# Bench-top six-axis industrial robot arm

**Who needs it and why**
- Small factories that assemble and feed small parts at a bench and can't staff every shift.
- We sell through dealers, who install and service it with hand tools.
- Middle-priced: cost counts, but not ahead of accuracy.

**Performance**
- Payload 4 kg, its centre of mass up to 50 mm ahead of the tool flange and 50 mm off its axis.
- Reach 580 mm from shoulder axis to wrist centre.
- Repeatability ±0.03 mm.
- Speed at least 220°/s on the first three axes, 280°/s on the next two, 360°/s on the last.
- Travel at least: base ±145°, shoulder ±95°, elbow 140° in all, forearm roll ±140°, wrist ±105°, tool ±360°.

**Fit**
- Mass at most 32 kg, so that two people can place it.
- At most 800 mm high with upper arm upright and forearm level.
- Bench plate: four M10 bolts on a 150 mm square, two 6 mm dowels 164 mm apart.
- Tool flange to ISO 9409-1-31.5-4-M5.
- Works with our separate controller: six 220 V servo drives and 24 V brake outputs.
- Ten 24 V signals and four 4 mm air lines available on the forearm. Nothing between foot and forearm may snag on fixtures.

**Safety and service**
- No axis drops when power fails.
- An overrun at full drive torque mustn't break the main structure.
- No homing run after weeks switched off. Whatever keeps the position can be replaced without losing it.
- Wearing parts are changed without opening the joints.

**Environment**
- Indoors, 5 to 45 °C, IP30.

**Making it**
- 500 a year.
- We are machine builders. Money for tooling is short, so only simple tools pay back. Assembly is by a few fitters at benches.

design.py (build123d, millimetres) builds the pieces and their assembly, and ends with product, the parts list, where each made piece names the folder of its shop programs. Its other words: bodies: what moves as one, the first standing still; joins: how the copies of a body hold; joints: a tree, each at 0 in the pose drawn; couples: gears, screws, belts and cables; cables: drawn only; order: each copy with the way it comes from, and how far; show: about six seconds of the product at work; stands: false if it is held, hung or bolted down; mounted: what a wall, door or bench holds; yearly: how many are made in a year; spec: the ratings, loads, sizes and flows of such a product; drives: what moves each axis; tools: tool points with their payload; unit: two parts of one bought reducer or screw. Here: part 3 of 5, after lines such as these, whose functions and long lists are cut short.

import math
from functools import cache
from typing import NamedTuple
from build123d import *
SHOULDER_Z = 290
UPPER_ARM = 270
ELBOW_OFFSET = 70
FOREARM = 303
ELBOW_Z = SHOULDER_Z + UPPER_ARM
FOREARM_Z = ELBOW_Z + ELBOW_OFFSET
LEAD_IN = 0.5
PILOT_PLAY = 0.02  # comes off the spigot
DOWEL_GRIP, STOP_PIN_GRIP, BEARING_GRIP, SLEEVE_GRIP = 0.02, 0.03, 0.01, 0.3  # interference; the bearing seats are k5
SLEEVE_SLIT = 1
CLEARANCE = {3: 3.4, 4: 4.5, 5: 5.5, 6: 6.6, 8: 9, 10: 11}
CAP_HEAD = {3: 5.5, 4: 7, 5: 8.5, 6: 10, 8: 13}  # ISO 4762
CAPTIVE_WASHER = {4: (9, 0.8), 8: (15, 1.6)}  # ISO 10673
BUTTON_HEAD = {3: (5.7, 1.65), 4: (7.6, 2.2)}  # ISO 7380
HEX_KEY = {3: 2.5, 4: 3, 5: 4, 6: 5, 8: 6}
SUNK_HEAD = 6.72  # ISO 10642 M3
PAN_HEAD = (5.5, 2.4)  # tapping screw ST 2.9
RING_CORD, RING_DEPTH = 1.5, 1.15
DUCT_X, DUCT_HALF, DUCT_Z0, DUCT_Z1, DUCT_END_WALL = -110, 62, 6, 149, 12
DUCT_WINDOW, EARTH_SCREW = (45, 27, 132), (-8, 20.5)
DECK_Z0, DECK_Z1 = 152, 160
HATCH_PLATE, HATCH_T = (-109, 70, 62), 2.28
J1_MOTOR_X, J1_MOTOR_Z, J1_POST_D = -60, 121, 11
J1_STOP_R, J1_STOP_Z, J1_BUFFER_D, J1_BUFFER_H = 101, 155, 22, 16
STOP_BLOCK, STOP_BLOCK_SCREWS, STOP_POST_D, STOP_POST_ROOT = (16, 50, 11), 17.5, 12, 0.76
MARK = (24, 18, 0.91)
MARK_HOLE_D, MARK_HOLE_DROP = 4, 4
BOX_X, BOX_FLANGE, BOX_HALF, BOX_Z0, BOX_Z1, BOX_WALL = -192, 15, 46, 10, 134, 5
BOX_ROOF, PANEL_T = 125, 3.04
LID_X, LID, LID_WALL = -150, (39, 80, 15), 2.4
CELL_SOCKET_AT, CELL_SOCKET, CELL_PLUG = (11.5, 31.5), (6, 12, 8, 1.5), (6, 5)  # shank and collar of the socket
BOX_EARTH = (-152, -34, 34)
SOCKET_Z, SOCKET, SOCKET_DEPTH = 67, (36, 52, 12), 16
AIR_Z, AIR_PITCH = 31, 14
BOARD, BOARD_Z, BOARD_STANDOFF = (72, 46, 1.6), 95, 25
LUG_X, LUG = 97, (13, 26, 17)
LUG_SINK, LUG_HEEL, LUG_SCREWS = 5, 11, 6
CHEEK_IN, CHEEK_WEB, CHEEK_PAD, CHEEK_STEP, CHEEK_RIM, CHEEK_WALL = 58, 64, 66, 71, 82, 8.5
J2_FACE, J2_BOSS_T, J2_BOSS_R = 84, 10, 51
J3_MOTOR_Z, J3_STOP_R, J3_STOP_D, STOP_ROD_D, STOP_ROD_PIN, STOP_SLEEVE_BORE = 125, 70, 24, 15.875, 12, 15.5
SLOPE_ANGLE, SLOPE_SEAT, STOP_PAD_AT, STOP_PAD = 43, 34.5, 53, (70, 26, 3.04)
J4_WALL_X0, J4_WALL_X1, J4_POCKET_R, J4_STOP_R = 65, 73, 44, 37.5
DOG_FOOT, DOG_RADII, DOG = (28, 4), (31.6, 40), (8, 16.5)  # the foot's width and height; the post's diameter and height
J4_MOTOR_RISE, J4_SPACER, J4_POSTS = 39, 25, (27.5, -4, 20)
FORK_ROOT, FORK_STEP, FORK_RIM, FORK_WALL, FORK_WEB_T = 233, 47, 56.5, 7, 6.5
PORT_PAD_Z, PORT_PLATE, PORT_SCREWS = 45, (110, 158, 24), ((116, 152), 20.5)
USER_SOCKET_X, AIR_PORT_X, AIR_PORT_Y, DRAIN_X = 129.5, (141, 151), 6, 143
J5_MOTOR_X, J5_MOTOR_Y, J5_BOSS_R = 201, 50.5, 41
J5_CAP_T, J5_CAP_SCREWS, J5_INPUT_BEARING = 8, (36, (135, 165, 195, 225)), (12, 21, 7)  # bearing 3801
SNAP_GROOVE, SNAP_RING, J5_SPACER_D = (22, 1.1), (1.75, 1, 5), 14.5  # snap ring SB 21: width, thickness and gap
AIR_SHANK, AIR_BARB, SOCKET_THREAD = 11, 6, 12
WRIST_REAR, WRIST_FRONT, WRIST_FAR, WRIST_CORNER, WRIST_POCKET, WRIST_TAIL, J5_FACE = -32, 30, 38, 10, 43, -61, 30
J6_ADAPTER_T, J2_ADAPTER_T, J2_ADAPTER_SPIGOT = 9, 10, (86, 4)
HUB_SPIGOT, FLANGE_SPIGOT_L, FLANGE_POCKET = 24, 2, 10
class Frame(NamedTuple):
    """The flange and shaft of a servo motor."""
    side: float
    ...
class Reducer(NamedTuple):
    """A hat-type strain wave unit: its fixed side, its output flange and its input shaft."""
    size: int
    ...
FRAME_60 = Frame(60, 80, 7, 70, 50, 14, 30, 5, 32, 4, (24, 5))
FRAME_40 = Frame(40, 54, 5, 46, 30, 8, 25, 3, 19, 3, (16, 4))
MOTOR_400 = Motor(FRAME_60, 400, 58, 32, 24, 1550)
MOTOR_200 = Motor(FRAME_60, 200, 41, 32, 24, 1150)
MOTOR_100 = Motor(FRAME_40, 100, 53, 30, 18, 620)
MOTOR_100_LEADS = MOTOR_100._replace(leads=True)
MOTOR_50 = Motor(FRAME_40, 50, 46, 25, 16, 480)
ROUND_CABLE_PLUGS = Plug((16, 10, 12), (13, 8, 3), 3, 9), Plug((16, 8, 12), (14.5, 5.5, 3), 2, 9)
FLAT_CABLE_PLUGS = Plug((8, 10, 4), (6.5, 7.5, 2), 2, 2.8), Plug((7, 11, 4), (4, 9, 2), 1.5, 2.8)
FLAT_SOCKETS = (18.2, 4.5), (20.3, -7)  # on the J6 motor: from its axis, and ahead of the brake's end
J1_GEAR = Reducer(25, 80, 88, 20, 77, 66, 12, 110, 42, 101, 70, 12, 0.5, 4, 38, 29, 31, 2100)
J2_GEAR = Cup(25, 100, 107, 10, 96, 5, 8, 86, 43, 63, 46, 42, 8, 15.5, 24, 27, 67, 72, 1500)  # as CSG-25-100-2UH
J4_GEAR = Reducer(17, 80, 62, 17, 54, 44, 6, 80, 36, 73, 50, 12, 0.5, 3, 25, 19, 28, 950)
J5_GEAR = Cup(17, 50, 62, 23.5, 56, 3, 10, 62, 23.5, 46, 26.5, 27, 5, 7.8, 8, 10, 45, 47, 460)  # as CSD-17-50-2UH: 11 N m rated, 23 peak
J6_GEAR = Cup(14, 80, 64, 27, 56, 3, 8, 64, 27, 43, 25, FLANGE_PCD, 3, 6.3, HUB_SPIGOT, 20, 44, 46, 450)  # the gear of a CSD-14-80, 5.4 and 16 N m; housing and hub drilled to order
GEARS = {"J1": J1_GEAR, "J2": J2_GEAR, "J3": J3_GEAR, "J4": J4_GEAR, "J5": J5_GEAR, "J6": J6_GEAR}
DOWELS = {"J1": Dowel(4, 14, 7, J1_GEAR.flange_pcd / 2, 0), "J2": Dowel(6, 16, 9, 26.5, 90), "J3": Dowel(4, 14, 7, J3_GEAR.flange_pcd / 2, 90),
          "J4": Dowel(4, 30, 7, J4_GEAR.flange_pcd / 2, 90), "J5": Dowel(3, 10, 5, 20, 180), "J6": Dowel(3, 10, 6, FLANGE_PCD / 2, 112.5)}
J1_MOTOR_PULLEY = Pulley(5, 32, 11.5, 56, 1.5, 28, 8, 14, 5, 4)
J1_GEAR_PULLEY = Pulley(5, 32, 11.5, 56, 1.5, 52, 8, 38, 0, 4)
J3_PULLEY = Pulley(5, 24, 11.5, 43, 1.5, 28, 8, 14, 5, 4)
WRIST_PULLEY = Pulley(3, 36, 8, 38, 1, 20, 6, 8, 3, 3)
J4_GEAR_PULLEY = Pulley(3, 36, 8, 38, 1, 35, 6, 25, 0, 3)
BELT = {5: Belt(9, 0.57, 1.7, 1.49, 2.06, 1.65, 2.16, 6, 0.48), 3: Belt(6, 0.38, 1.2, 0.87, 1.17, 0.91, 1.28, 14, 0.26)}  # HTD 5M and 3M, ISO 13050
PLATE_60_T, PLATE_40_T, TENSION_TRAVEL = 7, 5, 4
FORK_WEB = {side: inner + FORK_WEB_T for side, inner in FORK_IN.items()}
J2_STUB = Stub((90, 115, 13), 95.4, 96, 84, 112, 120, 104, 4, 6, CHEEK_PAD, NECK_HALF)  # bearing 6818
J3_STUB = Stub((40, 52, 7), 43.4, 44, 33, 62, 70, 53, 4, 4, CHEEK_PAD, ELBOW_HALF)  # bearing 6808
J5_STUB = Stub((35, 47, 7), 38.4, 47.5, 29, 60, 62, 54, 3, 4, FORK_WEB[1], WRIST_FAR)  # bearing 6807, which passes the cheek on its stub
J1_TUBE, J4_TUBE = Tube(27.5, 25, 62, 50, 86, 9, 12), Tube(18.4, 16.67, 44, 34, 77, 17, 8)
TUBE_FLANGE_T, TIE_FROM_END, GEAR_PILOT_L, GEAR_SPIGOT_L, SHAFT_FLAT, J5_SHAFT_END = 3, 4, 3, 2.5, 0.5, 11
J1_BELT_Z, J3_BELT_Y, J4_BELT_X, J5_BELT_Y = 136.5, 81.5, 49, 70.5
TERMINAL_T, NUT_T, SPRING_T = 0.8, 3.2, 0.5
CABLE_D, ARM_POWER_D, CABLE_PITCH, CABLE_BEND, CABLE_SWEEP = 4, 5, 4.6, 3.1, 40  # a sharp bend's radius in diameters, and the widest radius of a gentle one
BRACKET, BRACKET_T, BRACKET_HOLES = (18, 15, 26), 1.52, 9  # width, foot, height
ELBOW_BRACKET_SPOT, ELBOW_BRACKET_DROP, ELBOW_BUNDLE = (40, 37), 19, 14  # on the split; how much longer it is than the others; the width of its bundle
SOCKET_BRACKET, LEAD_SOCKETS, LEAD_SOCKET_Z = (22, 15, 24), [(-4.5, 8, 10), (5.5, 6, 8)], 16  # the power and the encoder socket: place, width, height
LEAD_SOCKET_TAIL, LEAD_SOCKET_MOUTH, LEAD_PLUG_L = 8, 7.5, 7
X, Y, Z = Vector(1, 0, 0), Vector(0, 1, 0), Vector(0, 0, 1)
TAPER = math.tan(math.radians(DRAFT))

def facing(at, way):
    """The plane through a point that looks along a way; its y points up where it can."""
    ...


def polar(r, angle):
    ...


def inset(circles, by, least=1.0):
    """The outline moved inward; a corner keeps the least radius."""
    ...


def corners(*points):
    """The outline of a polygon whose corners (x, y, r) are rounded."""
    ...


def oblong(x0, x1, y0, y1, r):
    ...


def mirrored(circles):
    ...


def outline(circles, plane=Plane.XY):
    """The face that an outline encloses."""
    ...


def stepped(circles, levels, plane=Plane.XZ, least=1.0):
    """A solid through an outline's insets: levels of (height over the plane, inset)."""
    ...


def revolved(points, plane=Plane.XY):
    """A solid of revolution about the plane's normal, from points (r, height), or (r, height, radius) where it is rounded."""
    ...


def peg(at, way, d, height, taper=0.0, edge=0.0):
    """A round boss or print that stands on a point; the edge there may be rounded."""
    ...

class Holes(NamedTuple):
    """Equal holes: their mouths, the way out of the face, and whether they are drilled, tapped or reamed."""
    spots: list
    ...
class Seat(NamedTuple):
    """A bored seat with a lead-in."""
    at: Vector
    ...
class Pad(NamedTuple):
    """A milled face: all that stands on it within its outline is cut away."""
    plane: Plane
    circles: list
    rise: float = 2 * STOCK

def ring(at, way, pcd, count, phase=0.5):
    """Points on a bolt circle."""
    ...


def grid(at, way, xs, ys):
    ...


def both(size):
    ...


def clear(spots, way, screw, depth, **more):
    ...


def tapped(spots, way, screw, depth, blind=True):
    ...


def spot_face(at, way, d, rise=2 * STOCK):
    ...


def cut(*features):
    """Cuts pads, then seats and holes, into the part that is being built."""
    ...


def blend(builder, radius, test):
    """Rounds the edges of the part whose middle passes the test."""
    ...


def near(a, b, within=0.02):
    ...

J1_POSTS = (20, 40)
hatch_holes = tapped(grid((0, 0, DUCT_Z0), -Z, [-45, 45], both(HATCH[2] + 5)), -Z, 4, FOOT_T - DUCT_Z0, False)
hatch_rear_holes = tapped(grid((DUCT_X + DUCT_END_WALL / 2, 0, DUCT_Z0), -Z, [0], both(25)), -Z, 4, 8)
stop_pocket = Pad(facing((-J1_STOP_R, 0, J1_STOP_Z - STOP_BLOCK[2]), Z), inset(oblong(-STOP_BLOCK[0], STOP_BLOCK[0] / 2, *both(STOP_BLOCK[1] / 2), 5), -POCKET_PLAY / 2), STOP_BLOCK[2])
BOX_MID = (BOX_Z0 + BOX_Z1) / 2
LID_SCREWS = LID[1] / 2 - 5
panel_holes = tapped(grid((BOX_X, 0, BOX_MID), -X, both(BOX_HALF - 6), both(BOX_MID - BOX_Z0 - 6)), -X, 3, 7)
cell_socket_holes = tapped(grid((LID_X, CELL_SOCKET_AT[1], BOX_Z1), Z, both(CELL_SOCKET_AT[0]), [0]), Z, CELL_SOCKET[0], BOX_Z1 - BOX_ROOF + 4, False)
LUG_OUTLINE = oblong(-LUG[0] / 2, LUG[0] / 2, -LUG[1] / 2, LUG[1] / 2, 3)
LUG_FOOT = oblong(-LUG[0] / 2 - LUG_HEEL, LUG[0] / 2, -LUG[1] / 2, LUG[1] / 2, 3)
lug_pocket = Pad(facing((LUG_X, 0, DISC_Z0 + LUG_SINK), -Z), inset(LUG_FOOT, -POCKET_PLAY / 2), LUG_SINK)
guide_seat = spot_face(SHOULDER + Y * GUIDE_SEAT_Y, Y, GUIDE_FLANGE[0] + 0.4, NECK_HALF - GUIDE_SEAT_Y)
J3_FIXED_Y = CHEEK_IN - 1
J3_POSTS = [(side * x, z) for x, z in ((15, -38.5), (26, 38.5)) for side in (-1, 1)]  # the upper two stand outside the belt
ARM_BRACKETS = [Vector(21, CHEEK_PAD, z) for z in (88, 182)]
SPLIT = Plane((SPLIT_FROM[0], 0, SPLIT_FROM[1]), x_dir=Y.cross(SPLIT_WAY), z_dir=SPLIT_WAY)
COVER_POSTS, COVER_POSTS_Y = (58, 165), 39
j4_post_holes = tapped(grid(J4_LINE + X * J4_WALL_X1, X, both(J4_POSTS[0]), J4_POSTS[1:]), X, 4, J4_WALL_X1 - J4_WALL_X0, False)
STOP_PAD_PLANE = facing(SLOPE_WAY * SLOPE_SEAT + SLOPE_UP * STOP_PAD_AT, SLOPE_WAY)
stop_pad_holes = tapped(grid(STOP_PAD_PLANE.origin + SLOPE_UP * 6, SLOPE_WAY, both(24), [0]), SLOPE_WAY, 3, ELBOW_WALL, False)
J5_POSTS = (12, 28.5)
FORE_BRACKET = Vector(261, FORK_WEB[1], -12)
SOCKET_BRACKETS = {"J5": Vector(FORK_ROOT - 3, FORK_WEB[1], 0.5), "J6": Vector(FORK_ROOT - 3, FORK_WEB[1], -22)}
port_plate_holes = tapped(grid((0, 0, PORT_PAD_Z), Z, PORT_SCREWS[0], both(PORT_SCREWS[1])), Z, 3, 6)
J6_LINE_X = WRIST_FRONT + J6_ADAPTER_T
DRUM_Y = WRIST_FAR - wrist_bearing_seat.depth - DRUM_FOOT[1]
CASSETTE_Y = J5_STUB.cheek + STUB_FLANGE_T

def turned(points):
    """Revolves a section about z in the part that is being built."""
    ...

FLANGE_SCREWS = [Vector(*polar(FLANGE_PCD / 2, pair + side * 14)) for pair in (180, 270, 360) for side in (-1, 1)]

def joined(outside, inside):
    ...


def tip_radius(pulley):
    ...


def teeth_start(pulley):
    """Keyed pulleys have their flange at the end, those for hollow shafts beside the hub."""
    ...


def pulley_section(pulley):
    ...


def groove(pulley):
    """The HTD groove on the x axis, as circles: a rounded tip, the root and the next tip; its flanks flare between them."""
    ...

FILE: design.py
def teeth_outline(pulley):
    return [(*tuple(Vector(x, y).rotate(Axis.Z, 360 * k / pulley.teeth))[:2], r) for k in range(pulley.teeth) for x, y, r in groove(pulley)]


def toothed_rim(pulley, start):
    """Puts the teeth in place of the plain rim of the part that is being built."""
    plane, tip = Plane.XY.offset(start), tip_radius(pulley)
    core = outline([(0, 0, tip - BELT[pulley.pitch].depth - 0.5)], plane)
    extrude(outline([(0, 0, tip + 1)], plane) - core, pulley.width, dir=Z, mode=Mode.SUBTRACT)
    extrude(outline(teeth_outline(pulley), plane) - core, pulley.width, dir=Z)


def set_screw_holes(pulley):
    height, wall = pulley.width + pulley.flange_t + pulley.hub_l / 2, (pulley.hub_d - pulley.bore) / 2
    return [tapped([way * pulley.hub_d / 2 + Z * height], way, pulley.set_screw, wall, False) for way in ([Y] if pulley.key else [X, Y])]


def keyway_depth(bore, key):
    return bore / 2 + {5: 2.3, 3: 1.4, 2: 1}[key]  # DIN 6885


@cache
def make_pulley(pulley):
    with BuildPart() as wheel:
        turned(joined(*pulley_section(pulley)))
        toothed_rim(pulley, teeth_start(pulley))
        if pulley.key:
            with BuildSketch():
                Rectangle(keyway_depth(pulley.bore, pulley.key), pulley.key, align=(Align.MIN, Align.CENTER))
            extrude(amount=pulley.width + pulley.flange_t + pulley.hub_l, mode=Mode.SUBTRACT)
        cut(*set_screw_holes(pulley))
    return wheel.part


def pulley_shaft_section():
    """The J5 pulley is one with its shaft: the reducer's input face is at 0, the shaft's end at the top."""
    c, r, seat, tip, flange = LEAD_IN, FRAME_40.shaft / 2, (J5_INPUT_BEARING[0] + BEARING_GRIP) / 2, tip_radius(WRIST_PULLEY), WRIST_PULLEY.flange_d / 2
    end, shoulder, teeth = J5_SHAFT_END - 0.3, J5_BEARING_Z, J5_TEETH_Z + WRIST_PULLEY.width
    outside = [(r - c, end), (r, end - c), (r, GEAR_SPIGOT_L - 0.3), (seat - c, GEAR_SPIGOT_L - 0.3), (seat, GEAR_SPIGOT_L - 0.3 - c), (seat, shoulder), (seat + 1.2, shoulder),
               (seat + 1.2, teeth + WRIST_PULLEY.flange_t), (flange, teeth + WRIST_PULLEY.flange_t), (flange, teeth), (tip, teeth), (tip, J5_TEETH_Z)]
    return outside, [(0, end), (0, J5_TEETH_Z)]


J5_BEARING_Z, J5_TEETH_Z = -J5_INPUT_BEARING[2], FORK_RIM - J5_BELT_Y - WRIST_PULLEY.width / 2
J5_KEY, J5_KEY_SINK = (2, 6), 1.2  # DIN 6885 A
J5_KEY_AT = Plane((FRAME_40.shaft / 2 - J5_KEY_SINK, 0, (GEAR_SPIGOT_L + J5_SHAFT_END) / 2), x_dir=Z, z_dir=X)
J5_KEY_OUTLINE = [(x, 0, J5_KEY[0] / 2) for x in both((J5_KEY[1] - J5_KEY[0]) / 2)]
j5_key_seat = Pad(J5_KEY_AT, J5_KEY_OUTLINE, J5_KEY_SINK)
j5_shaft_hole = tapped([Z * pulley_shaft_section()[0][0][1]], Z, 3, 6)


@cache
def make_pulley_shaft():
    with BuildPart() as shaft:
        turned(joined(*pulley_shaft_section()))
        toothed_rim(WRIST_PULLEY, J5_TEETH_Z)
        cut(j5_key_seat, j5_shaft_hole)
    return shaft.part


# ---------------------------------------------------------------- milled pieces

class MotorPlate(NamedTuple):
    """A plate that carries a motor on its underside and slides in slots to tension the belt."""
    frame: Frame
    thickness: float
    circles: list
    slots: list
    along: Vector
    more: tuple = ()

    def seat(self):
        return Seat(Vector(0, 0, 0), -Z, self.frame.pilot, self.thickness)

    def holes(self):
        return [tapped(ring((0, 0, 0), -Z, self.frame.pcd, 4), -Z, self.frame.screw, self.thickness, False), *self.more]


SLOT_W = 4.8
J1_BRACKET = Vector(0, -41, 0)
J1_PLATE = MotorPlate(FRAME_60, PLATE_60_T, oblong(-32, 32, -49, 49, 5), grid((0, 0, 0), Z, both(J1_POSTS[0]), both(J1_POSTS[1])), X,
                      (tapped(grid(J1_BRACKET, -Z, both(BRACKET_HOLES / 2), [0]), -Z, 3, PLATE_60_T, False),))
J3_PLATE = MotorPlate(FRAME_60, PLATE_60_T, oblong(-32, 32, -47, 47, 5), [Vector(post) for post in J3_POSTS], Y)
J4_PLATE_FOOT, J4_NOTCH = -52, (18, -23, 8)
J4_PLATE_SIDE = [J4_NOTCH, (J4_NOTCH[0], J4_PLATE_FOOT, 5), (35, J4_PLATE_FOOT, 5), (35, -6, 8), (24, 20.5, 5)]
J4_PLATE = MotorPlate(FRAME_40, PLATE_40_T, corners(*J4_PLATE_SIDE, *mirrored(J4_PLATE_SIDE)),
                      [Vector(spot.Y, spot.Z - ELBOW_OFFSET - J4_MOTOR_RISE) for spot in j4_post_holes.spots], Y)
J5_PLATE = MotorPlate(FRAME_40, PLATE_40_T, oblong(-23, 23, -35, 35, 5), grid((0, 0, 0), Z, both(J5_POSTS[0]), both(J5_POSTS[1])), X)


def make_motor_plate(plate):
    with BuildPart() as motor_plate:
        with BuildSketch():
            add(outline(plate.circles))
            with Locations(*plate.slots):
                SlotCenterToCenter(TENSION_TRAVEL, SLOT_W, rotation=90 * plate.along.Y, mode=Mode.SUBTRACT)
        extrude(amount=plate.thickness)
        cut(plate.seat(), *plate.holes())
    return motor_plate.part


LUG_L = LUG[2] + LUG_SINK
lug_screw_holes = clear(grid(Z * LUG_L, Z, [0], both(LUG_SCREWS)), Z, 6, LUG_L, counterbore=(10.5, 7))


@cache
def make_stop_lug():
    with BuildPart() as lug:
        extrude(outline(LUG_OUTLINE), LUG_L)
        extrude(outline(LUG_FOOT), LUG_SINK)
        cut(lug_screw_holes)
    return lug.part


STOP_BLOCK_OUTLINE, STOP_POST_OUTLINE = oblong(*both(STOP_BLOCK[0] / 2), *both(STOP_BLOCK[1] / 2), 5), [(0, 0, STOP_POST_D / 2)]
stop_block_screw_holes = clear(grid(Z * STOP_BLOCK[2], Z, [0], both(STOP_BLOCK_SCREWS)), Z, 6, STOP_BLOCK[2], counterbore=(10.5, 6))


@cache
def make_stop_block():
    """The fixed half of the J1 stop, keyed in a pocket of the pedestal. Its mild steel post bends before the casting yields; the block is then changed."""
    with BuildPart() as block:
        extrude(outline(STOP_BLOCK_OUTLINE), STOP_BLOCK[2])
        extrude(outline(STOP_POST_OUTLINE), STOP_BLOCK[2] + J1_BUFFER_H)
        blend(block, STOP_POST_ROOT, lambda p: near(p.Z, STOP_BLOCK[2]) and near(math.hypot(p.X, p.Y), STOP_POST_D / 2))
        chamfer(block.edges().group_by(Axis.Z)[-1], LEAD_IN)
        cut(stop_block_screw_holes)
    return block.part

DOG_OUTLINE = oblong(*both(DOG_FOOT[0] / 2), *DOG_RADII, 2)
DOG_POST = [(0, J4_STOP_R, DOG[0] / 2)]
dog_screw_holes = clear([Vector(*polar(J4_GEAR.flange_pcd / 2, 90 + side * 180 / J4_GEAR.flange_count), DOG_FOOT[1]) for side in (1, -1)], Z, J4_GEAR.screw, DOG_FOOT[1])
dog_dowel_hole = Holes([Y * DOWELS["J4"].r], -Z, DOWELS["J4"].d, 5.5, "ream", True)


@cache
def make_stop_dog():
    """It stands on the J4 reducer's flange under two of its screws, keyed by the output's dowel; its post carries the buffer, and its origin lies on J4."""
    with BuildPart() as dog:
        extrude(outline(DOG_OUTLINE), DOG_FOOT[1])
        extrude(outline(DOG_POST), DOG[1])
        cut(dog_screw_holes, dog_dowel_hole)
    return dog.part


J5_CAP_EARS = [polar(J5_CAP_SCREWS[0], angle) for angle in J5_CAP_SCREWS[1]]
J5_CAP_OUTLINE = [(0, 0, J5_GEAR.flange_d / 2 + 1.5), *[(x, y, 5) for x, y in J5_CAP_EARS]]
J5_CAP_SPIGOT = [(0, 0, (J5_GEAR.pilot - PILOT_PLAY) / 2)]
j5_cap_seat = Seat(Z * GEAR_SPIGOT_L, Z, J5_INPUT_BEARING[1] - BEARING_GRIP, GEAR_SPIGOT_L - J5_BEARING_Z, True)
j5_ring_groove = spot_face(Z * SNAP_GROOVE[1], -Z, *SNAP_GROOVE)
j5_cap_way = Holes([Z * GEAR_SPIGOT_L], Z, J5_INPUT_BEARING[1] - 3, GEAR_SPIGOT_L + J5_CAP_T)
j5_cap_gear_holes = clear(ring(-Z * J5_CAP_T, -Z, J5_GEAR.pcd, J5_GEAR.count), -Z, J5_GEAR.screw, J5_CAP_T, counterbore=(6, 3.5))
j5_cap_ear_holes = clear([Vector(x, y, -J5_CAP_T) for x, y in J5_CAP_EARS], -Z, 4, J5_CAP_T)


@cache
def make_input_housing():
    """It closes the J5 reducer, holds the bearing of its input between a lip and a snap ring, and bolts it to the forearm."""
    with BuildPart() as housing:
        extrude(outline(J5_CAP_OUTLINE), J5_CAP_T, dir=-Z)
        extrude(outline(J5_CAP_SPIGOT), GEAR_SPIGOT_L, dir=Z)
        chamfer(housing.edges().group_by(Axis.Z)[-1], LEAD_IN)
        cut(j5_cap_seat, j5_ring_groove, j5_cap_way, j5_cap_gear_holes, j5_cap_ear_holes)
    return housing.part


# ---------------------------------------------------------------- sheet pieces

HATCH_OUTLINE = oblong(HATCH_PLATE[0], HATCH_PLATE[1], -HATCH_PLATE[2], HATCH_PLATE[2], 9.5)
HATCH_SCREWS = [(spot.X, spot.Y) for spot in hatch_holes.spots + hatch_rear_holes.spots]


@cache
def make_bottom_plate():
    with BuildPart() as plate:
        with BuildSketch():
            add(outline(HATCH_OUTLINE))
            with Locations(*HATCH_SCREWS):
                Circle(CLEARANCE[4] / 2, mode=Mode.SUBTRACT)
        extrude(amount=HATCH_T)
    return plate.part


PANEL_OUTLINE = oblong(-BOX_HALF, BOX_HALF, BOX_Z0 - BOX_MID, BOX_Z1 - BOX_MID, 8)
PANEL_WINDOW = oblong(-14.5, 14.5, SOCKET_Z - BOX_MID - 22.5, SOCKET_Z - BOX_MID + 22.5, 2)
PANEL_SCREWS = [(spot.Y, spot.Z - BOX_MID) for spot in panel_holes.spots]
SOCKET_SCREWS, BOARD_HOLES, EARTH_STUD = (21.5, 20), (32, 19), (-31, -20)
socket_holes = tapped(grid((0, SOCKET_Z - BOX_MID, 0), -Z, both(SOCKET_SCREWS[0]), both(SOCKET_SCREWS[1])), -Z, 3, PANEL_T, False)
air_inlet_holes = tapped(grid((0, AIR_Z - BOX_MID, 0), -Z, [(k - 1.5) * AIR_PITCH for k in range(4)], [0]), -Z, 5, PANEL_T, False)
standoff_holes = Holes(grid((0, BOARD_Z - BOX_MID, 0), -Z, both(BOARD_HOLES[0]), both(BOARD_HOLES[1])), -Z, 4.2, PANEL_T)
earth_hole = Holes([Vector(*EARTH_STUD)], -Z, 4, PANEL_T)


@cache
def make_connector_plate():
    with BuildPart() as panel:
        with BuildSketch():
            add(outline(PANEL_OUTLINE))
            add(outline(PANEL_WINDOW), mode=Mode.SUBTRACT)
            with Locations(*PANEL_SCREWS):
                Circle(CLEARANCE[3] / 2, mode=Mode.SUBTRACT)
        extrude(amount=PANEL_T)
        cut(socket_holes, air_inlet_holes, standoff_holes, earth_hole)
    return panel.part


PORT_OUTLINE = oblong(*PORT_PLATE[:2], *both(PORT_PLATE[2]), 3)
PORT_PLATE_SCREWS = [(spot.X, spot.Y) for spot in port_plate_holes.spots]
user_socket_hole = tapped([Vector(USER_SOCKET_X, 0, PANEL_T)], Z, SOCKET_THREAD, PANEL_T, False)
air_port_holes = tapped(grid(Z * PANEL_T, Z, AIR_PORT_X, both(AIR_PORT_Y)), Z, 5, PANEL_T, False)


@cache
def make_port_plate():
    """The lid of the hatch in the forearm's neck; it is wired and piped before it is screwed down."""
    with BuildPart() as plate:
        with BuildSketch():
            add(outline(PORT_OUTLINE))
            with Locations(*PORT_PLATE_SCREWS):
                Circle(CLEARANCE[3] / 2, mode=Mode.SUBTRACT)
        extrude(amount=PANEL_T)
        cut(user_socket_hole, air_port_holes)
    return plate.part


MARK_OUTLINE = oblong(*both(MARK[0] / 2), *both(MARK[1] / 2), 1.5)


@cache
def make_zero_mark():
    """A dark plate that shows where a gauge hole is; it is glued on over the hole."""
    with BuildPart() as mark:
        with BuildSketch():
            add(outline(MARK_OUTLINE))
            with Locations((0, -MARK_HOLE_DROP)):
                Circle(MARK_HOLE_D / 2, mode=Mode.SUBTRACT)
        extrude(amount=MARK[2])
    return mark.part


STOP_PAD_OUTLINE = oblong(-STOP_PAD[0] / 2, STOP_PAD[0] / 2, -STOP_PAD[1] / 2, STOP_PAD[1] / 2, 2)
stop_pad_screw_holes = clear([STOP_PAD_PLANE.to_local_coords(spot) + Z * STOP_PAD[2] for spot in stop_pad_holes.spots], Z, 3, STOP_PAD[2], countersink=SUNK_HEAD)


@cache
def make_stop_pad():
    with BuildPart() as pad:
        extrude(outline(STOP_PAD_OUTLINE), STOP_PAD[2])
        cut(stop_pad_screw_holes)
    return pad.part


BRACKET_BACK, BRACKET_SLOT = 9, (6, 2.4, 12.7)  # from the screws to the upright's back; the tie's slot and its height
BRACKET_WINDOWS = [[(x, BRACKET_SLOT[2], BRACKET_SLOT[1] / 2) for x in both((BRACKET_SLOT[0] - BRACKET_SLOT[1]) / 2)]]
ELBOW_BRACKET, ELBOW_WINDOWS = (*BRACKET[:2], BRACKET[2] + ELBOW_BRACKET_DROP), [[(x, z + ELBOW_BRACKET_DROP, r) for x, z, r in BRACKET_WINDOWS[0]]]
SOCKET_WINDOWS = [oblong(x - width / 2, x + width / 2, LEAD_SOCKET_Z - height / 2, LEAD_SOCKET_Z + height / 2, 0.8) for x, width, height in LEAD_SOCKETS]


def make_bracket(sizes, windows):
    """An angle with a slot for a tie, or with windows for a motor's two sockets."""
    t, (width, foot, height) = BRACKET_T, sizes
    with BuildPart() as bracket:
        with BuildSketch(Plane.YZ) as profile:
            Polygon((BRACKET_BACK - foot, 0), (BRACKET_BACK, 0), (BRACKET_BACK, height), (BRACKET_BACK - t, height), (BRACKET_BACK - t, t), (BRACKET_BACK - foot, t),
                    align=None)
            fillet(profile.vertices().sort_by_distance((BRACKET_BACK - t, t))[0], t)
            fillet(profile.vertices().sort_by_distance((BRACKET_BACK, 0))[0], 2 * t)
        extrude(amount=width / 2, both=True)
        cut(clear(grid(Z * t, Z, both(BRACKET_HOLES / 2), [0]), Z, 3, t))
        for window in windows:
            extrude(outline(window, Plane.XZ), BRACKET_BACK, dir=Y, mode=Mode.SUBTRACT)
    return bracket.part


@cache
def make_cable_bracket():
    return make_bracket(BRACKET, BRACKET_WINDOWS)


@cache
def make_elbow_bracket():
    return make_bracket(ELBOW_BRACKET, ELBOW_WINDOWS)


@cache
def make_socket_bracket():
    return make_bracket(SOCKET_BRACKET, SOCKET_WINDOWS)


# ---------------------------------------------------------------- battery lid and board

LID_ROOM_H = LID[2] - LID_WALL
FOAM = (26, 40, 1.6)


@cache
def battery_lid_body():
    with BuildPart() as lid:
        add(stepped(oblong(-LID[0] / 2, LID[0] / 2, -LID[1] / 2, LID[1] / 2, 4), [(0, 0), (LID[2], 2 * LID[2] * TAPER)], Plane.XY))
        fillet(lid.edges().group_by(Axis.Z)[-1], 2)
    return lid.part


def lid_wells(grown=0.0):
    return [stepped(oblong(-4.5 - grown, 4.5 + grown, side * (LID_SCREWS + 5.5) - 10 - grown, side * (LID_SCREWS + 5.5) + 10 + grown, 4 + grown),
                    [(-2 if grown else LID_WALL, 0), (LID[2] + 1, -0.4)], Plane.XY) for side in (1, -1)]


def lid_screw_holes():
    return [peg((0, side * LID_SCREWS, -0.5), Z, CLEARANCE[3], LID_WALL + 1) for side in (1, -1)]


@cache
def battery_lid_room():
    with BuildPart() as room:
        add(stepped(oblong(-LID[0] / 2, LID[0] / 2, -LID[1] / 2, LID[1] / 2, 4), [(-1, LID_WALL), (LID_ROOM_H, LID_WALL + 2 * LID[2] * TAPER)], Plane.XY))
        add(lid_wells(2), mode=Mode.SUBTRACT)
        fillet(room.edges().group_by(Axis.Z)[-1], 0.8)
    return room.part


@cache
def make_battery_lid():
    with BuildPart() as lid:
        add(battery_lid_body())
        add([battery_lid_room(), *lid_wells(), *lid_screw_holes()], mode=Mode.SUBTRACT)
    return lid.part


FOAM_OUTLINE = oblong(-FOAM[0] / 2, FOAM[0] / 2, -FOAM[1] / 2, FOAM[1] / 2, 3)


@cache
def make_cell_pad():
    with BuildPart() as pad:
        extrude(outline(FOAM_OUTLINE), FOAM[2])
    return pad.part


BOARD_CORNER, BOARD_HOLE = 3, 3.2
ENCODER_SOCKETS = [(x, y) for y in (7, -2) for x in (-18, 0, 18)]
LINK_SOCKET, CELL_SOCKETS = (0, -15), [(-19, 17), (19, 17)]


@cache
def make_junction_board():
    with BuildPart() as board:
        with BuildSketch():
            RectangleRounded(*BOARD[:2], BOARD_CORNER)
            with GridLocations(2 * BOARD_HOLES[0], 2 * BOARD_HOLES[1], 2, 2):
                Circle(BOARD_HOLE / 2, mode=Mode.SUBTRACT)
        extrude(amount=BOARD[2])
    return board.part



UP = (Align.CENTER, Align.CENTER, Align.MIN)
RUNNING = 0.05


def hex_socket(key, top, depth):
    extrude(Face(Wire.make_polygon([(*polar(key / math.sqrt(3), 60 * k), top) for k in range(6)])), depth, dir=-Z, mode=Mode.SUBTRACT)


@cache
def make_screw(standard, size, length):
    r, tip = size / 2, 0.12 * size
    shank = [(0, -length), (r - tip, -length), (r, tip - length)]
    with BuildPart() as screw:
        if standard == "ISO4762":
            head = CAP_HEAD[size] / 2
            turned([*shank, (r, 0), (head, 0), (head, 0.9 * size), (0.9 * head, size), (0, size)])
            hex_socket(HEX_KEY[size], size, 0.55 * size)
        elif standard == "ISO10644":  # the captive washer is drawn as one with its screw
            washer_d, washer_t = CAPTIVE_WASHER[size]
            add(Pos(0, 0, washer_t) * make_screw("ISO4762", size, length))
            Cylinder(washer_d / 2, washer_t, align=UP)
        elif standard == "ISO7380":
            head, height = BUTTON_HEAD[size][0] / 2, BUTTON_HEAD[size][1]
            turned([*shank, (r, 0), (head, 0), (head, 0.15 * height), (0.91 * head, 0.4 * height), (0.45 * head, height), (0, height)])
            hex_socket(HEX_KEY[size] - 0.5, height, 0.65 * height)
        elif standard == "TAPPING":
            head, height = PAN_HEAD[0] / 2, PAN_HEAD[1]
            turned([*shank, (r, 0), (head, 0), (head, 0.6 * height), (0.7 * head, height), (0, height)])
            hex_socket(2, height, 0.6 * height)
        elif standard == "ISO10642":
            turned([*shank, (r, r - SUNK_HEAD / 2), (SUNK_HEAD / 2, 0), (0, 0)])
            hex_socket(HEX_KEY[size] - 0.5, 0, 1.3)
        else:
            turned([*shank, (r, 0), (0, 0)])
            hex_socket(size / 2, 0, size / 2)
    return screw.part


@cache
def make_ring(bore, outside, height):
    """Washers, spacers, buffer sleeves, seals and standoffs."""
    with BuildPart() as plain:
        turned([(bore / 2, 0), (outside / 2, 0), (outside / 2, height), (bore / 2, height)])
    return plain.part


@cache
def make_buffer_sleeve(bore, outside, height):
    """It is slit along +x, so that it goes on to its post from the side."""
    with BuildPart() as sleeve:
        add(make_ring(bore, outside, height))
        Box(outside, SLEEVE_SLIT, height, align=(Align.MIN, Align.CENTER, Align.MIN), mode=Mode.SUBTRACT)
    return sleeve.part


@cache
def make_pin(d, length):
    with BuildPart() as pin:
        Cylinder(d / 2, length, align=UP)
        chamfer(pin.edges().filter_by(GeomType.CIRCLE), min(d / 10, 0.5))
    return pin.part


@cache
def make_hexagon(flats, height, bore, stud=0.0):
    """Nuts, spacers, and the hexagons of fittings."""
    with BuildPart() as hexagon:
        with BuildSketch():
            RegularPolygon(flats / 2, 6, major_radius=False)
        extrude(amount=height)
        with Locations((0, 0, height)):
            Hole(bore / 2, min(height, 10))
        if stud:
            add(peg((0, 0, 0), -Z, *stud))
    return hexagon.part


@cache
def make_air_fitting():
    with BuildPart() as fitting:
        add(make_hexagon(8, 6, 2, (5, AIR_SHANK)))
        add(peg(-Z * AIR_SHANK, -Z, 3, AIR_BARB))
        add([peg(Z, Z, 5, 5), peg(Z, -Z, 2, AIR_SHANK + AIR_BARB + 1)], mode=Mode.SUBTRACT)
    return fitting.part


@cache
def make_o_ring(bore):
    with BuildPart() as o_ring:
        Torus((bore + RING_CORD) / 2, RING_CORD / 2)
    return o_ring.part


def ring_groove(bore, height, way):
    add(revolved([(bore / 2 - 0.1, 0), (bore / 2 + 1.9, 0), (bore / 2 + 1.9, -RING_DEPTH), (bore / 2 - 0.1, -RING_DEPTH)], facing(Z * height, way)), mode=Mode.SUBTRACT)


@cache
def make_buffer(d, height, stud, stud_l):
    with BuildPart() as buffer:
        Cylinder(d / 2, height, align=UP)
        fillet(buffer.edges().group_by(Axis.Z)[-1], min(d / 5, height / 3))
        add(peg((0, 0, 0), -Z, stud, stud_l))
    return buffer.part


@cache
def make_bearing(bore, outside, width):
    """The inner ring, and the outer ring with its balls and seals."""
    middle, c = bore / 2 + 0.16 * (outside - bore), 0.3
    with BuildPart() as outer:
        half = [(middle - 0.8 + RUNNING, width / 2 - 1), (middle + RUNNING, width / 2 - 2), (middle + RUNNING, c), (outside / 2 - 2, c), (outside / 2 - 2, 0),
                (outside / 2 - c, 0), (outside / 2, c)]
        turned(half + [(r, width - h) for r, h in half[::-1]])
    with BuildPart() as inner:
        half = [(bore / 2, c), (bore / 2 + c, 0), (middle, 0), (middle, width / 2 - 2), (middle - 0.8, width / 2 - 1)]
        turned(half + [(r, width - h) for r, h in half[::-1]])
    return inner.part, outer.part


@cache
def make_snap_ring():
    width, thickness, gap = SNAP_RING
    with BuildPart() as snap_ring:
        add(make_ring(SNAP_GROOVE[0] - 2 * width, SNAP_GROOVE[0], thickness))
        Box(SNAP_GROOVE[0], gap, thickness, align=(Align.MIN, Align.CENTER, Align.MIN), mode=Mode.SUBTRACT)
    return snap_ring.part


def shaft_key(d, key, start, end):
    # the key is drawn as part of its shaft; it is fitted after the shaft has passed its seal
    with Locations((0, 0, start)):
        Box(keyway_depth(d, key) - 0.25, key, end - start, align=(Align.MIN, Align.CENTER, Align.MIN))


def motor_length(motor):
    return motor.stator + motor.brake + motor.encoder


OUTLET = (6, 5, 2.5)  # an outlet's length, width and place beside the middle


def encoder_flat(frame):
    return 0.37 * frame.side


def motor_sockets(motor):
    """The planes of the power and the encoder socket; an angled plug's lead leaves along their x. J3's face the mouth of the bridge."""
    frame, tail = motor.frame, -motor_length(motor)
    if motor is MOTOR_50:
        return [Plane((out, 0, tail + motor.encoder + ahead), x_dir=Z, z_dir=X) for out, ahead in FLAT_SOCKETS]
    if motor is MOTOR_100:
        return [Plane((frame.side / 2, 0, 10 - motor.stator), x_dir=-Z, z_dir=X), Plane((encoder_flat(frame), 0, tail + 9.5), x_dir=Z, z_dir=X)]
    if motor is MOTOR_200:
        return [Plane((-8, y, tail), x_dir=X, z_dir=-Z) for y in both(11)]
    return [Plane((encoder_flat(frame), side * 5.5, tail + 11), x_dir=Z, z_dir=X) for side in (1, -1)]


def motor_plugs(motor):
    return FLAT_CABLE_PLUGS if motor is MOTOR_50 else ROUND_CABLE_PLUGS


def motor_outlets(motor):
    """Where the power lead leaves the brake and the encoder lead its cap, and the way that both take."""
    way, brake_z = -Z, -motor.stator - motor.brake
    return [Vector(0.45 * motor.frame.side + CABLE_D / 2 + 0.2, side * OUTLET[2], middle) + way * OUTLET[0] / 2 for side, middle in ((1, brake_z + 4), (-1, brake_z - 6))], way


def outlet(motor, k):
    ends, way = motor_outlets(motor)
    with Locations(ends[k] - way * OUTLET[0] / 2 - X * 1.5):
        Box(8, OUTLET[1] - 0.4, OUTLET[0])


def keyed_spigot(plug, plane):
    """One corner is wider rounded, as the key."""
    x, y = plug.spigot[0] / 2, plug.spigot[1] / 2
    return Solid.extrude(outline(corners((x, -y, 0.5), (x, y, plug.key), (-x, y, 0.5), (-x, -y, 0.5)), plane), plane.z_dir * -plug.spigot[2])


def socket_pad(motor, k):
    length, width, _ = motor_plugs(motor)[k].shell
    extrude(outline(oblong(*both(length / 2), *both(width / 2), 0.5), motor_sockets(motor)[k]), 5, dir=-X)


def cut_sockets(motor):
    add([keyed_spigot(plug, plane) for plug, plane in zip(motor_plugs(motor), motor_sockets(motor))], mode=Mode.SUBTRACT)


@cache
def make_plug(plug):
    with BuildPart() as shell:
        Box(*plug.shell, align=UP)
        fillet(shell.edges().group_by(Axis.Z)[-1], 1)
        add(keyed_spigot(plug, Plane.XY))
    return shell.part


def lead_outline(k, grown=0.0):
    _, width, height = LEAD_SOCKETS[k]
    return inset(oblong(*both(width / 2), *both(height / 2), 0.8), -grown, 0.3)


def lead_spigot(k):
    """One corner is wider rounded, as the key."""
    x, y = LEAD_SOCKETS[k][1] / 2 - 0.7, LEAD_SOCKETS[k][2] / 2 - 0.7
    return Solid.extrude(outline(corners((x, -y, 0.3), (x, y, 2), (-x, y, 0.3), (-x, -y, 0.3)), Plane.XY.offset(LEAD_SOCKET_MOUTH)), Z * -6)


@cache
def make_lead_socket(k):
    """The harness' half of a motor's power (0) or encoder (1) connector: its collar lies behind 0, its mouth is up."""
    with BuildPart() as lead_socket:
        extrude(outline(lead_outline(k)), LEAD_SOCKET_MOUTH, dir=Z)
        extrude(outline(lead_outline(k, 0.8)), LEAD_SOCKET_TAIL, dir=-Z)
        add(lead_spigot(k), mode=Mode.SUBTRACT)
    return lead_socket.part


@cache
def make_lead_plug(k):
    with BuildPart() as plug:
        extrude(outline(lead_outline(k), Plane.XY.offset(LEAD_SOCKET_MOUTH)), LEAD_PLUG_L, dir=Z)
        add(lead_spigot(k))
    return plug.part


def cell_spigot():
    return Solid.extrude(outline([(0, 0, 2)], Plane.XY.offset(CELL_SOCKET[3])) & outline(oblong(-3, 3, -3, 1.4, 0.1), Plane.XY.offset(CELL_SOCKET[3])), Z * -5)


@cache
def make_cell_socket():
    shank_d, shank_l, collar_d, collar_t = CELL_SOCKET
    with BuildPart() as cell_socket:
        turned([(0, -shank_l), (shank_d / 2 - LEAD_IN, -shank_l), (shank_d / 2, LEAD_IN - shank_l), (shank_d / 2, 0), (collar_d / 2, 0), (collar_d / 2, collar_t), (0, collar_t)])
        add(cell_spigot(), mode=Mode.SUBTRACT)
    return cell_socket.part


@cache
def make_cell_plug():
    with BuildPart() as plug:
        add([peg(Z * CELL_SOCKET[3], Z, *CELL_PLUG), cell_spigot()])
    return plug.part


@cache
def make_motor(motor):
    """Stator, rotor, brake and encoder of a servo motor: the flange's face is at 0, the shaft points up."""
    frame, brake_z, tail = motor.frame, -motor.stator - motor.brake, -motor_length(motor)
    r, screw_spots = frame.shaft / 2, ring((0, 0, 0), Z, frame.pcd, 4)
    with BuildPart() as stator:
        with BuildSketch():
            Rectangle(frame.side, frame.side)
            Circle(frame.corner_d / 2, mode=Mode.INTERSECT)
        extrude(amount=-motor.stator)
        with BuildSketch(Plane.XY.offset(-frame.flange_t)):
            with PolarLocations(frame.pcd / 2 + 4, 4, 45):
                SlotCenterToCenter(8, CAP_HEAD[frame.screw] + 2)
        extrude(amount=-motor.stator, mode=Mode.SUBTRACT)
        Cylinder((frame.pilot - PILOT_PLAY) / 2, 2.5, align=UP)
        cut(clear(screw_spots, Z, frame.screw, frame.flange_t))
        Hole(r + RUNNING, motor.stator)
        add(peg(Z * (4 - motor.stator), Z, frame.rotor_d + 0.8, motor.stator - 11), mode=Mode.SUBTRACT)
        if not motor.leads:
            cut_sockets(motor)
    with BuildPart() as rotor:
        turned([(0, tail + 8), (r, tail + 8), (r, 5 - motor.stator), (frame.rotor_d / 2, 5 - motor.stator), (frame.rotor_d / 2, -8), (r, -8),
                (r, frame.shaft_l - LEAD_IN), (r - LEAD_IN, frame.shaft_l), (0, frame.shaft_l)])
        add(peg(Z * (brake_z + 6), Z, 0.6 * frame.side, 3))
        shaft_key(frame.shaft, frame.key, 0.4 * frame.shaft_l, frame.shaft_l - 1)
        cut(shaft_end_hole(frame))
    with BuildPart() as brake:
        add(peg(Z * brake_z, Z, 0.9 * frame.side, motor.brake))
        add([peg(Z * brake_z, Z, frame.shaft + 1, motor.brake), peg(Z * (brake_z + 5.8), Z, 0.6 * frame.side + 1, 3.4)], mode=Mode.SUBTRACT)
        if motor.leads:
            outlet(motor, 0)
        elif motor is MOTOR_50:
            socket_pad(motor, 0)
            cut_sockets(motor)
    with BuildPart() as encoder:
        add(peg(Z * tail, Z, 0.85 * frame.side, motor.encoder))
        fillet(encoder.edges().group_by(Axis.Z)[0], 2)
        add(peg(Z * (tail + 7), Z, frame.shaft + 1, motor.encoder), mode=Mode.SUBTRACT)
        if motor.leads:
            outlet(motor, 1)
        elif motor is MOTOR_50:
            socket_pad(motor, 1)
            cut_sockets(motor)
        else:
            split(bisect_by=Plane.YZ.offset(encoder_flat(frame)), keep=Keep.BOTTOM)
            cut_sockets(motor)
    return stator.part, rotor.part, brake.part, encoder.part


def shaft_end_hole(frame):
    return tapped([Z * frame.shaft_l], Z, frame.key, 2.5 * frame.key)


def pitch_radius(gear):
    return gear.size * 1.27


def fixed_holes(gear):
    return tapped(ring((0, 0, 0), -Z, gear.fixed_pcd, gear.fixed_count), -Z, gear.screw, 2.5 * gear.screw)


def tube_screw_holes(gear):
    return [tapped(ring(Z * (gear.length + GEAR_PILOT_L), Z, tube.pcd, 4), Z, 3, 6) for tube, owner in ((J1_TUBE, J1_GEAR), (J4_TUBE, J4_GEAR)) if owner is gear]


def flange_holes(gear):
    return clear(ring(Z * (gear.fixed_l + 0.5), -Z, gear.flange_pcd, gear.flange_count, gear.phase), -Z, gear.screw, gear.length - gear.fixed_l)


def output_slot(gear):
    """The slot for the link's dowel: through a hat unit's flange, or in a cup unit's hub."""
    dowel = next(DOWELS[axis] for axis in DOWELS if GEARS[axis] is gear)
    depth = gear.length - gear.fixed_l if isinstance(gear, Reducer) else dowel.length - dowel.depth + 1
    return Pad(Plane.XY.offset(gear.length - depth), [(*polar(dowel.r + shift, dowel.angle), dowel.d / 2) for shift in both(0.2)], depth)


@cache
def make_reducer(gear):
    """Circular spline, flexspline and wave generator of a hat-type unit: the fixed face is at 0, the output is up."""
    r, cam, fixed, cover, c = gear.shaft / 2, pitch_radius(gear), gear.fixed_d / 2, gear.length - 6.5, LEAD_IN
    low, high, top, race = (gear.fixed_pilot - PILOT_PLAY) / 2, (gear.flange_pilot - PILOT_PLAY) / 2, gear.length + GEAR_PILOT_L, (gear.fixed_l + cover) / 2
    with BuildPart() as circular_spline:
        turned([(r + RUNNING, -GEAR_PILOT_L), (low - c, -GEAR_PILOT_L), (low, c - GEAR_PILOT_L), (low, 0), (fixed, 0), (fixed, race - 2), (fixed - 2, race),
                (fixed, race + 2), (fixed, cover - 0.5),
                (cam + 1.2, cover - 0.5), (cam + 1.2, gear.fixed_l - 2), (cam + RUNNING, gear.fixed_l - 2), (cam + RUNNING, 4), (r + RUNNING, 4)])
        cut(fixed_holes(gear))
        ring_groove(gear.fixed_pilot + 2, 0, -Z)
    with BuildPart() as flexspline:
        centre = [(r + RUNNING, top), (r + RUNNING, cover)] if gear.bore else [(0, top), (0, gear.length - 0.5), (r + RUNNING, gear.length - 0.5), (r + RUNNING, cover)]
        turned([(fixed + RUNNING, gear.fixed_l + 0.5), (gear.flange_d / 2, gear.fixed_l + 0.5), (gear.flange_d / 2, gear.length), (high, gear.length),
                (high, top - c), (high - c, top), *centre,
                (cam - 0.8, cover), (cam - 0.8, 5), (cam, 5), (cam, cover), (fixed + RUNNING, cover), (fixed + RUNNING, race + 2), (fixed - 2 + RUNNING, race),
                (fixed + RUNNING, race - 2)])
        cut(flange_holes(gear), output_slot(gear), *tube_screw_holes(gear))
        ring_groove(gear.flange_pilot + 2, gear.length, Z)
    with BuildPart() as wave_generator:
        turned([(gear.bore / 2, -gear.shaft_l), (r - c, -gear.shaft_l), (r, c - gear.shaft_l), (r, 4.1), (r + 2, 4.1), (r + 2, 6), (cam - 0.85, 6),
                (cam - 0.85, gear.fixed_l - 3), (r + 2, gear.fixed_l - 3),
                (r + 2, cover - 0.1), (r, cover - 0.1), (r, gear.length - 1), (gear.bore / 2, gear.length - 1)])
        if gear.bore:
            with Locations(Z * (-gear.shaft_l - 1)):
                with PolarLocations(r, 2, 0, 180):
                    Box(2 * SHAFT_FLAT, gear.shaft, gear.shaft_l - 6, align=UP, mode=Mode.SUBTRACT)
        else:
            shaft_key(gear.shaft, 5, 2 - gear.shaft_l, -12)
    return circular_spline.part, flexspline.part, wave_generator.part


def hub_holes(gear):
    spots = FLANGE_SCREWS if gear is J6_GEAR else ring((0, 0, 0), Z, gear.hub_pcd, 8)
    return tapped([spot + Z * gear.length for spot in spots], Z, gear.hub_screw, gear.hub_thread)


def housing_holes(gear):
    """J5's housing is tapped from the input side; the others' screws come from the output side."""
    if gear is J5_GEAR:
        return tapped(ring((0, 0, 0), -Z, gear.pcd, gear.count), -Z, gear.screw, 7)
    return clear(ring(Z * gear.flange_t, Z, gear.pcd, gear.count), Z, gear.screw, gear.flange_t, counterbore=(6, 7.2) if gear is J6_GEAR else (0, 0))


def shaft_end(gear):
    """How deep the shaft reaches into a cup unit's wave generator."""
    return {J2_GEAR: FRAME_60.shaft_l - J2_ADAPTER_T - J2_ADAPTER_SPIGOT[1], J5_GEAR: J5_SHAFT_END, J6_GEAR: FRAME_40.shaft_l - J6_ADAPTER_T}[gear]


@cache
def make_cup_reducer(gear):
    """Circular spline, flexspline and wave generator of a cup-type unit: the input face is at 0, the output is up."""
    frame = FRAME_60 if gear is J2_GEAR else FRAME_40
    r, cam, hub, body, c = frame.shaft / 2, pitch_radius(gear), (gear.hub_d - PILOT_PLAY) / 2, (gear.body_d - PILOT_PLAY) / 2, LEAD_IN
    floor = gear.length - gear.hub_thread - gear.hub_screw - 0.5
    race, cam_top, step = (floor + min(gear.body_l, gear.length)) / 2, 0.55 * floor + 2, floor + math.copysign(0.5, cam - hub)
    with BuildPart() as circular_spline:
        flange = [(gear.flange_d / 2, 0), (gear.flange_d / 2, gear.flange_t), (body, gear.flange_t)] if gear.body_l > gear.flange_t else [(body, 0)]
        edge = 3 * c if gear is J6_GEAR else c
        turned([(cam + RUNNING, 2.7), (gear.pilot / 2, 2.7), (gear.pilot / 2, 0), *flange, (body, gear.body_l - edge), (body - edge, gear.body_l), (hub + RUNNING, gear.body_l),
                (hub + RUNNING, race + 2), (hub + 2 + RUNNING, race),
                (hub + RUNNING, race - 2), (hub + RUNNING, step), (cam + RUNNING, step)])
        cut(housing_holes(gear))
        ring_groove(gear.ring, 0, -Z)
    with BuildPart() as flexspline:
        mouth, ledge = gear.hub_bore / 2, gear.length - FLANGE_SPIGOT_L - RING_DEPTH
        centre = [(mouth, ledge), (r + 4.5, ledge), (r + 4.5, floor)] if gear is J6_GEAR else [(mouth, floor)]
        turned([(cam - 0.8, 3.5), (cam, 3.5), (cam, floor), (hub, floor), (hub, race - 2), (hub + 2, race), (hub, race + 2), (hub, gear.length - c),
                (hub - c, gear.length), (mouth, gear.length), *centre, (cam - 0.8, floor)])
        cut(hub_holes(gear), output_slot(gear))
        if gear is not J6_GEAR:
            ring_groove(gear.hub_ring, gear.length, Z)
    with BuildPart() as wave_generator:
        end, boss = shaft_end(gear), r + 4
        start, nose, key = (GEAR_SPIGOT_L, r + 3, J5_KEY[0]) if gear is J5_GEAR else (3, boss, frame.key)
        turned([(r, start), (nose, start), (nose, 4), (cam - 0.85, 4), (cam - 0.85, cam_top), (boss, cam_top), (boss, end + shaft_screw_seat(gear)),
                (CLEARANCE[frame.key] / 2, end + shaft_screw_seat(gear)), (CLEARANCE[frame.key] / 2, end), (r, end)])
        Box(keyway_depth(frame.shaft, key), key, end, align=(Align.MIN, Align.CENTER, Align.MIN), mode=Mode.SUBTRACT)
    return circular_spline.part, flexspline.part, wave_generator.part


def shaft_screw_seat(gear):
    """The wave generator's wall under the screw that draws it on to its shaft."""
    return {J2_GEAR: 5, J5_GEAR: 1.5, J6_GEAR: 3}[gear]


@cache
def make_key():
    with BuildPart() as key:
        extrude(outline(J5_KEY_OUTLINE), J5_KEY[0], dir=Z)
    return key.part


@cache
def make_belt(pulley, centres):
    """A toothed belt round two equal pulleys, the second along x; its middle plane is at 0."""
    # only the teeth of its free runs are drawn
    form, r, count = BELT[pulley.pitch], tip_radius(pulley), int((centres - 5 * pulley.pitch) / pulley.pitch)
    with BuildPart() as belt:
        with BuildSketch():
            with Locations((centres / 2, 0)):
                SlotCenterToCenter(centres, 2 * (r + form.back))
                SlotCenterToCenter(centres, 2 * r, mode=Mode.SUBTRACT)
                with GridLocations(pulley.pitch, 2 * (r - form.tooth_h + form.tooth_r), count, 2):
                    Circle(form.tooth_r)
        extrude(amount=form.width / 2, both=True)
    return belt.part


@cache
def make_main_connector():
    width, height, proud = SOCKET
    with BuildPart() as connector:
        extrude(outline(oblong(-SOCKET_SCREWS[0] - 4, SOCKET_SCREWS[0] + 4, -height / 2, height / 2, 3)), 2.5)
        extrude(outline(oblong(-width / 2, width / 2, -height / 2, height / 2, 4)), proud)
        extrude(outline(oblong(-14, 14, -22, 22, 2)), -SOCKET_DEPTH)
        extrude(outline(oblong(2.5 - width / 2, width / 2 - 2.5, 2.5 - height / 2, height / 2 - 2.5, 2), Plane.XY.offset(3)), proud, mode=Mode.SUBTRACT)
        with Locations(Z * 3):
            with GridLocations(4, 4, 6, 11):
                Box(1.2, 1.2, 6, align=UP)
        for side in (1, -1):
            add(peg((side * width / 2, 0, 8), X * side, 4, 3))
        cut(clear(grid(Z * 2.5, Z, both(SOCKET_SCREWS[0]), both(SOCKET_SCREWS[1])), Z, 3, 2.5))
    return connector.part


@cache
def make_user_socket():
    with BuildPart() as user_socket:
        add(make_hexagon(14, 4, 1, (SOCKET_THREAD, 8)))
        add(peg(-Z * 8, -Z, 7, 3))
        add(revolved([(0, 3), (6, 3), (6, 13), (4.5, 13), (4.5, 7), (0, 7)]))
    return user_socket.part


@cache
def make_ring_terminal():
    with BuildPart() as terminal:
        extrude(outline([(0, 0, 4), (0, -9, 1.8)]), TERMINAL_T, dir=Z)
        Hole(2.15)
    return terminal.part


@cache
def make_plain_tie(*circles):
    """A tie round a tube's neck, a post, a tongue or a brake, and the cables beside it."""
    inside = inset(circles, -0.05)
    with BuildPart() as tie:
        extrude(outline(inset(inside, -1)) - outline(inside), 1.5, both=True)
    return tie.part


@cache
def make_cable_tie(width, height):
    """A tie through a bracket's slot and round the cables behind it, in the bracket's coordinates."""
    inside = oblong(BRACKET_BACK - BRACKET_T, BRACKET_BACK + width, BRACKET_SLOT[2] + 0.5, BRACKET_SLOT[2] + 0.5 + height, 1)
    inside = inset(inside, -0.05)
    with BuildPart() as tie:
        extrude(outline(inset(inside, -1), Plane.YZ) - outline(inside, Plane.YZ), 1.5, both=True)
    return tie.part


# ---------------------------------------------------------------- where everything stands

AT_J2, AT_J3, AT_J4, AT_J5 = Pos(0, 0, SHOULDER_Z), Pos(0, 0, ELBOW_Z), Pos(0, 0, FOREARM_Z), Pos(FOREARM, 0, FOREARM_Z)
HOME, OVER = Pos(0, 0, 0), Rot(180, 0, 0)


def frame_at(at, way, x_way=None):
    return Location(Plane(Vector(at), x_dir=x_way, z_dir=way) if x_way else facing(at, way))


J1_UNIT = frame_at((0, 0, DECK_Z1), Z)
J2_UNIT = frame_at((0, J2_GEAR.length - J2_FACE, SHOULDER_Z), -Y)
J3_UNIT = frame_at((0, -J3_FIXED_Y, ELBOW_Z), Y)
J4_UNIT = frame_at((J4_WALL_X1, 0, FOREARM_Z), X)
J5_UNIT = frame_at((FOREARM, -J5_FACE - J5_GEAR.length, FOREARM_Z), Y, X)
J6_UNIT = frame_at((FOREARM + J6_LINE_X, 0, FOREARM_Z), X)
J1_MOTOR = frame_at((J1_MOTOR_X, 0, J1_MOTOR_Z), Z, -X)
J2_MOTOR = J2_UNIT * Pos(0, 0, -J2_ADAPTER_T - J2_ADAPTER_SPIGOT[1])

J3_MOTOR = frame_at((0, -CHEEK_PAD, SHOULDER_Z + J3_MOTOR_Z), -Y)
J4_MOTOR = frame_at((J4_WALL_X0 - J4_SPACER - PLATE_40_T, 0, FOREARM_Z + J4_MOTOR_RISE), X)
J5_MOTOR = frame_at((J5_MOTOR_X, -J5_MOTOR_Y, FOREARM_Z), -Y, -X)
J6_MOTOR = J6_UNIT * Pos(0, 0, -J6_ADAPTER_T)
MOTORS = {"J1": (MOTOR_400, J1_MOTOR), "J2": (MOTOR_400, J2_MOTOR), "J3": (MOTOR_200, J3_MOTOR), "J4": (MOTOR_100, J4_MOTOR), "J5": (MOTOR_100_LEADS, J5_MOTOR),
          "J6": (MOTOR_50, J6_MOTOR)}
UNITS = {"J1": J1_UNIT, "J2": J2_UNIT, "J3": J3_UNIT, "J4": J4_UNIT, "J5": J5_UNIT, "J6": J6_UNIT}


def on_belt(pulley, at, way, key_way):
    return frame_at(Vector(at) - way * (teeth_start(pulley) + pulley.width / 2), way, key_way)


PULLEYS = {"J1 motor": (J1_MOTOR_PULLEY, on_belt(J1_MOTOR_PULLEY, (J1_MOTOR_X, 0, J1_BELT_Z), Z, -X)),
           "J1 input": (J1_GEAR_PULLEY, on_belt(J1_GEAR_PULLEY, (0, 0, J1_BELT_Z), Z, X)),
           "J3 motor": (J3_PULLEY, on_belt(J3_PULLEY, (0, -J3_BELT_Y, SHOULDER_Z + J3_MOTOR_Z), -Y, X)),
           "J3 input": (J3_PULLEY, on_belt(J3_PULLEY, (0, -J3_BELT_Y, ELBOW_Z), Y, -X)),
           "J4 motor": (WRIST_PULLEY, on_belt(WRIST_PULLEY, (J4_BELT_X, 0, FOREARM_Z + J4_MOTOR_RISE), X, Y)),
           "J4 input": (J4_GEAR_PULLEY, on_belt(J4_GEAR_PULLEY, (J4_BELT_X, 0, FOREARM_Z), X, Y)),
           "J5 motor": (WRIST_PULLEY, on_belt(WRIST_PULLEY, (J5_MOTOR_X, -J5_BELT_Y, FOREARM_Z), Y, -X))}
BELT_CENTRES = {"J1": -J1_MOTOR_X, "J3": UPPER_ARM - J3_MOTOR_Z, "J4": J4_MOTOR_RISE, "J5": FOREARM - J5_MOTOR_X}
STUBS = {"J2": (J2_STUB, frame_at((0, CHEEK_PAD, SHOULDER_Z), -Y)), "J3": (J3_STUB, frame_at((0, CHEEK_PAD, ELBOW_Z), -Y)),
         "J5": (J5_STUB, frame_at((FOREARM, FORK_WEB[1], FOREARM_Z), -Y))}
J1_TUBE_AT = J1_UNIT * Pos(0, 0, J1_GEAR.length + GEAR_PILOT_L) * OVER
J4_TUBE_AT = J4_UNIT * Pos(0, 0, J4_GEAR.length + GEAR_PILOT_L) * OVER
FLANGE_AT = J6_UNIT * Pos(0, 0, J6_GEAR.length)
LEAD_TIE_AT, LEADS_BESIDE_POST = AT_J3 * Location(SPLIT) * Pos(COVER_POSTS[0], COVER_POSTS_Y, 21), [(5.6, y) for y in both(CABLE_PITCH / 2)]
BRAKE_TIE_AT = J6_MOTOR * Pos(0, 0, 12 - MOTOR_50.stator - MOTOR_50.brake)
DRUM_AT, CASSETTE_AT = AT_J5 * frame_at(Y * DRUM_Y, Y), AT_J5 * frame_at(Y * CASSETTE_Y, Y)
GUIDE_AT = frame_at(guide_seat.plane.origin, Y)
SHOULDER_ROWS = [[(CABLE_PITCH * (k - (count - 1) / 2), -drop) for k in range(count)] for count, drop in ((8, 32.7), (5, 35.9))]
LUG_AT = Pos(lug_pocket.plane.origin) * OVER
STOP_BLOCK_AT = Pos(stop_pocket.plane.origin)
DOG_AT = J4_UNIT * Pos(0, 0, J4_GEAR.fixed_l + 0.5) * Rot(0, 180, 0)
PORT_AT = AT_J4 * Pos(0, 0, PORT_PAD_Z)
CELL_SOCKETS_AT = [Pos(spot) for spot in cell_socket_holes.spots]
PANEL_AT = frame_at((BOX_X - PANEL_T, 0, BOX_MID), X)
BOARD_AT = PANEL_AT * Pos(0, BOARD_Z - BOX_MID, BOARD_STANDOFF)
EARTH_AT = PANEL_AT * Pos(*EARTH_STUD, PANEL_T)
BOND_AT = frame_at((DUCT_X, *EARTH_SCREW), -X, Z) * Rot(0, 0, 180)
LID_AT = Pos(LID_X, 0, BOX_Z1)
STOP_PAD_AT_ELBOW = AT_J3 * Location(STOP_PAD_PLANE)
ARM_COVERS = [AT_J2, AT_J2 * Rot(0, 0, 180)]
FORE_COVERS = [AT_J4, AT_J4 * OVER]
BRACKETS = [J1_MOTOR * frame_at(J1_BRACKET, -Z, -X), *[AT_J2 * frame_at(at, Y, -Z) for at in ARM_BRACKETS], AT_J4 * frame_at(FORE_BRACKET, Y, X)]
ELBOW_BRACKET_AT = AT_J3 * Location(SPLIT) * Pos(*ELBOW_BRACKET_SPOT, BRACKET_T) * OVER
ELBOW_TIE_AT = ELBOW_BRACKET_AT * Pos(0, 0, ELBOW_BRACKET_DROP)

LEAD_BRACKETS = {axis: AT_J4 * frame_at(at, Y, Z if axis == "J5" else -Z) for axis, at in SOCKET_BRACKETS.items()}
LEAD_SOCKETS_AT = {axis: [place * frame_at((x, BRACKET_BACK, LEAD_SOCKET_Z), -Y) for x, _, _ in LEAD_SOCKETS] for axis, place in LEAD_BRACKETS.items()}

# Earth: the incoming lead has a nut of its own on the stud; over it lie the straps to the pedestal and to the box
BOX_BOND_AT = frame_at(BOX_EARTH, -X) * Rot(0, 0, 180)
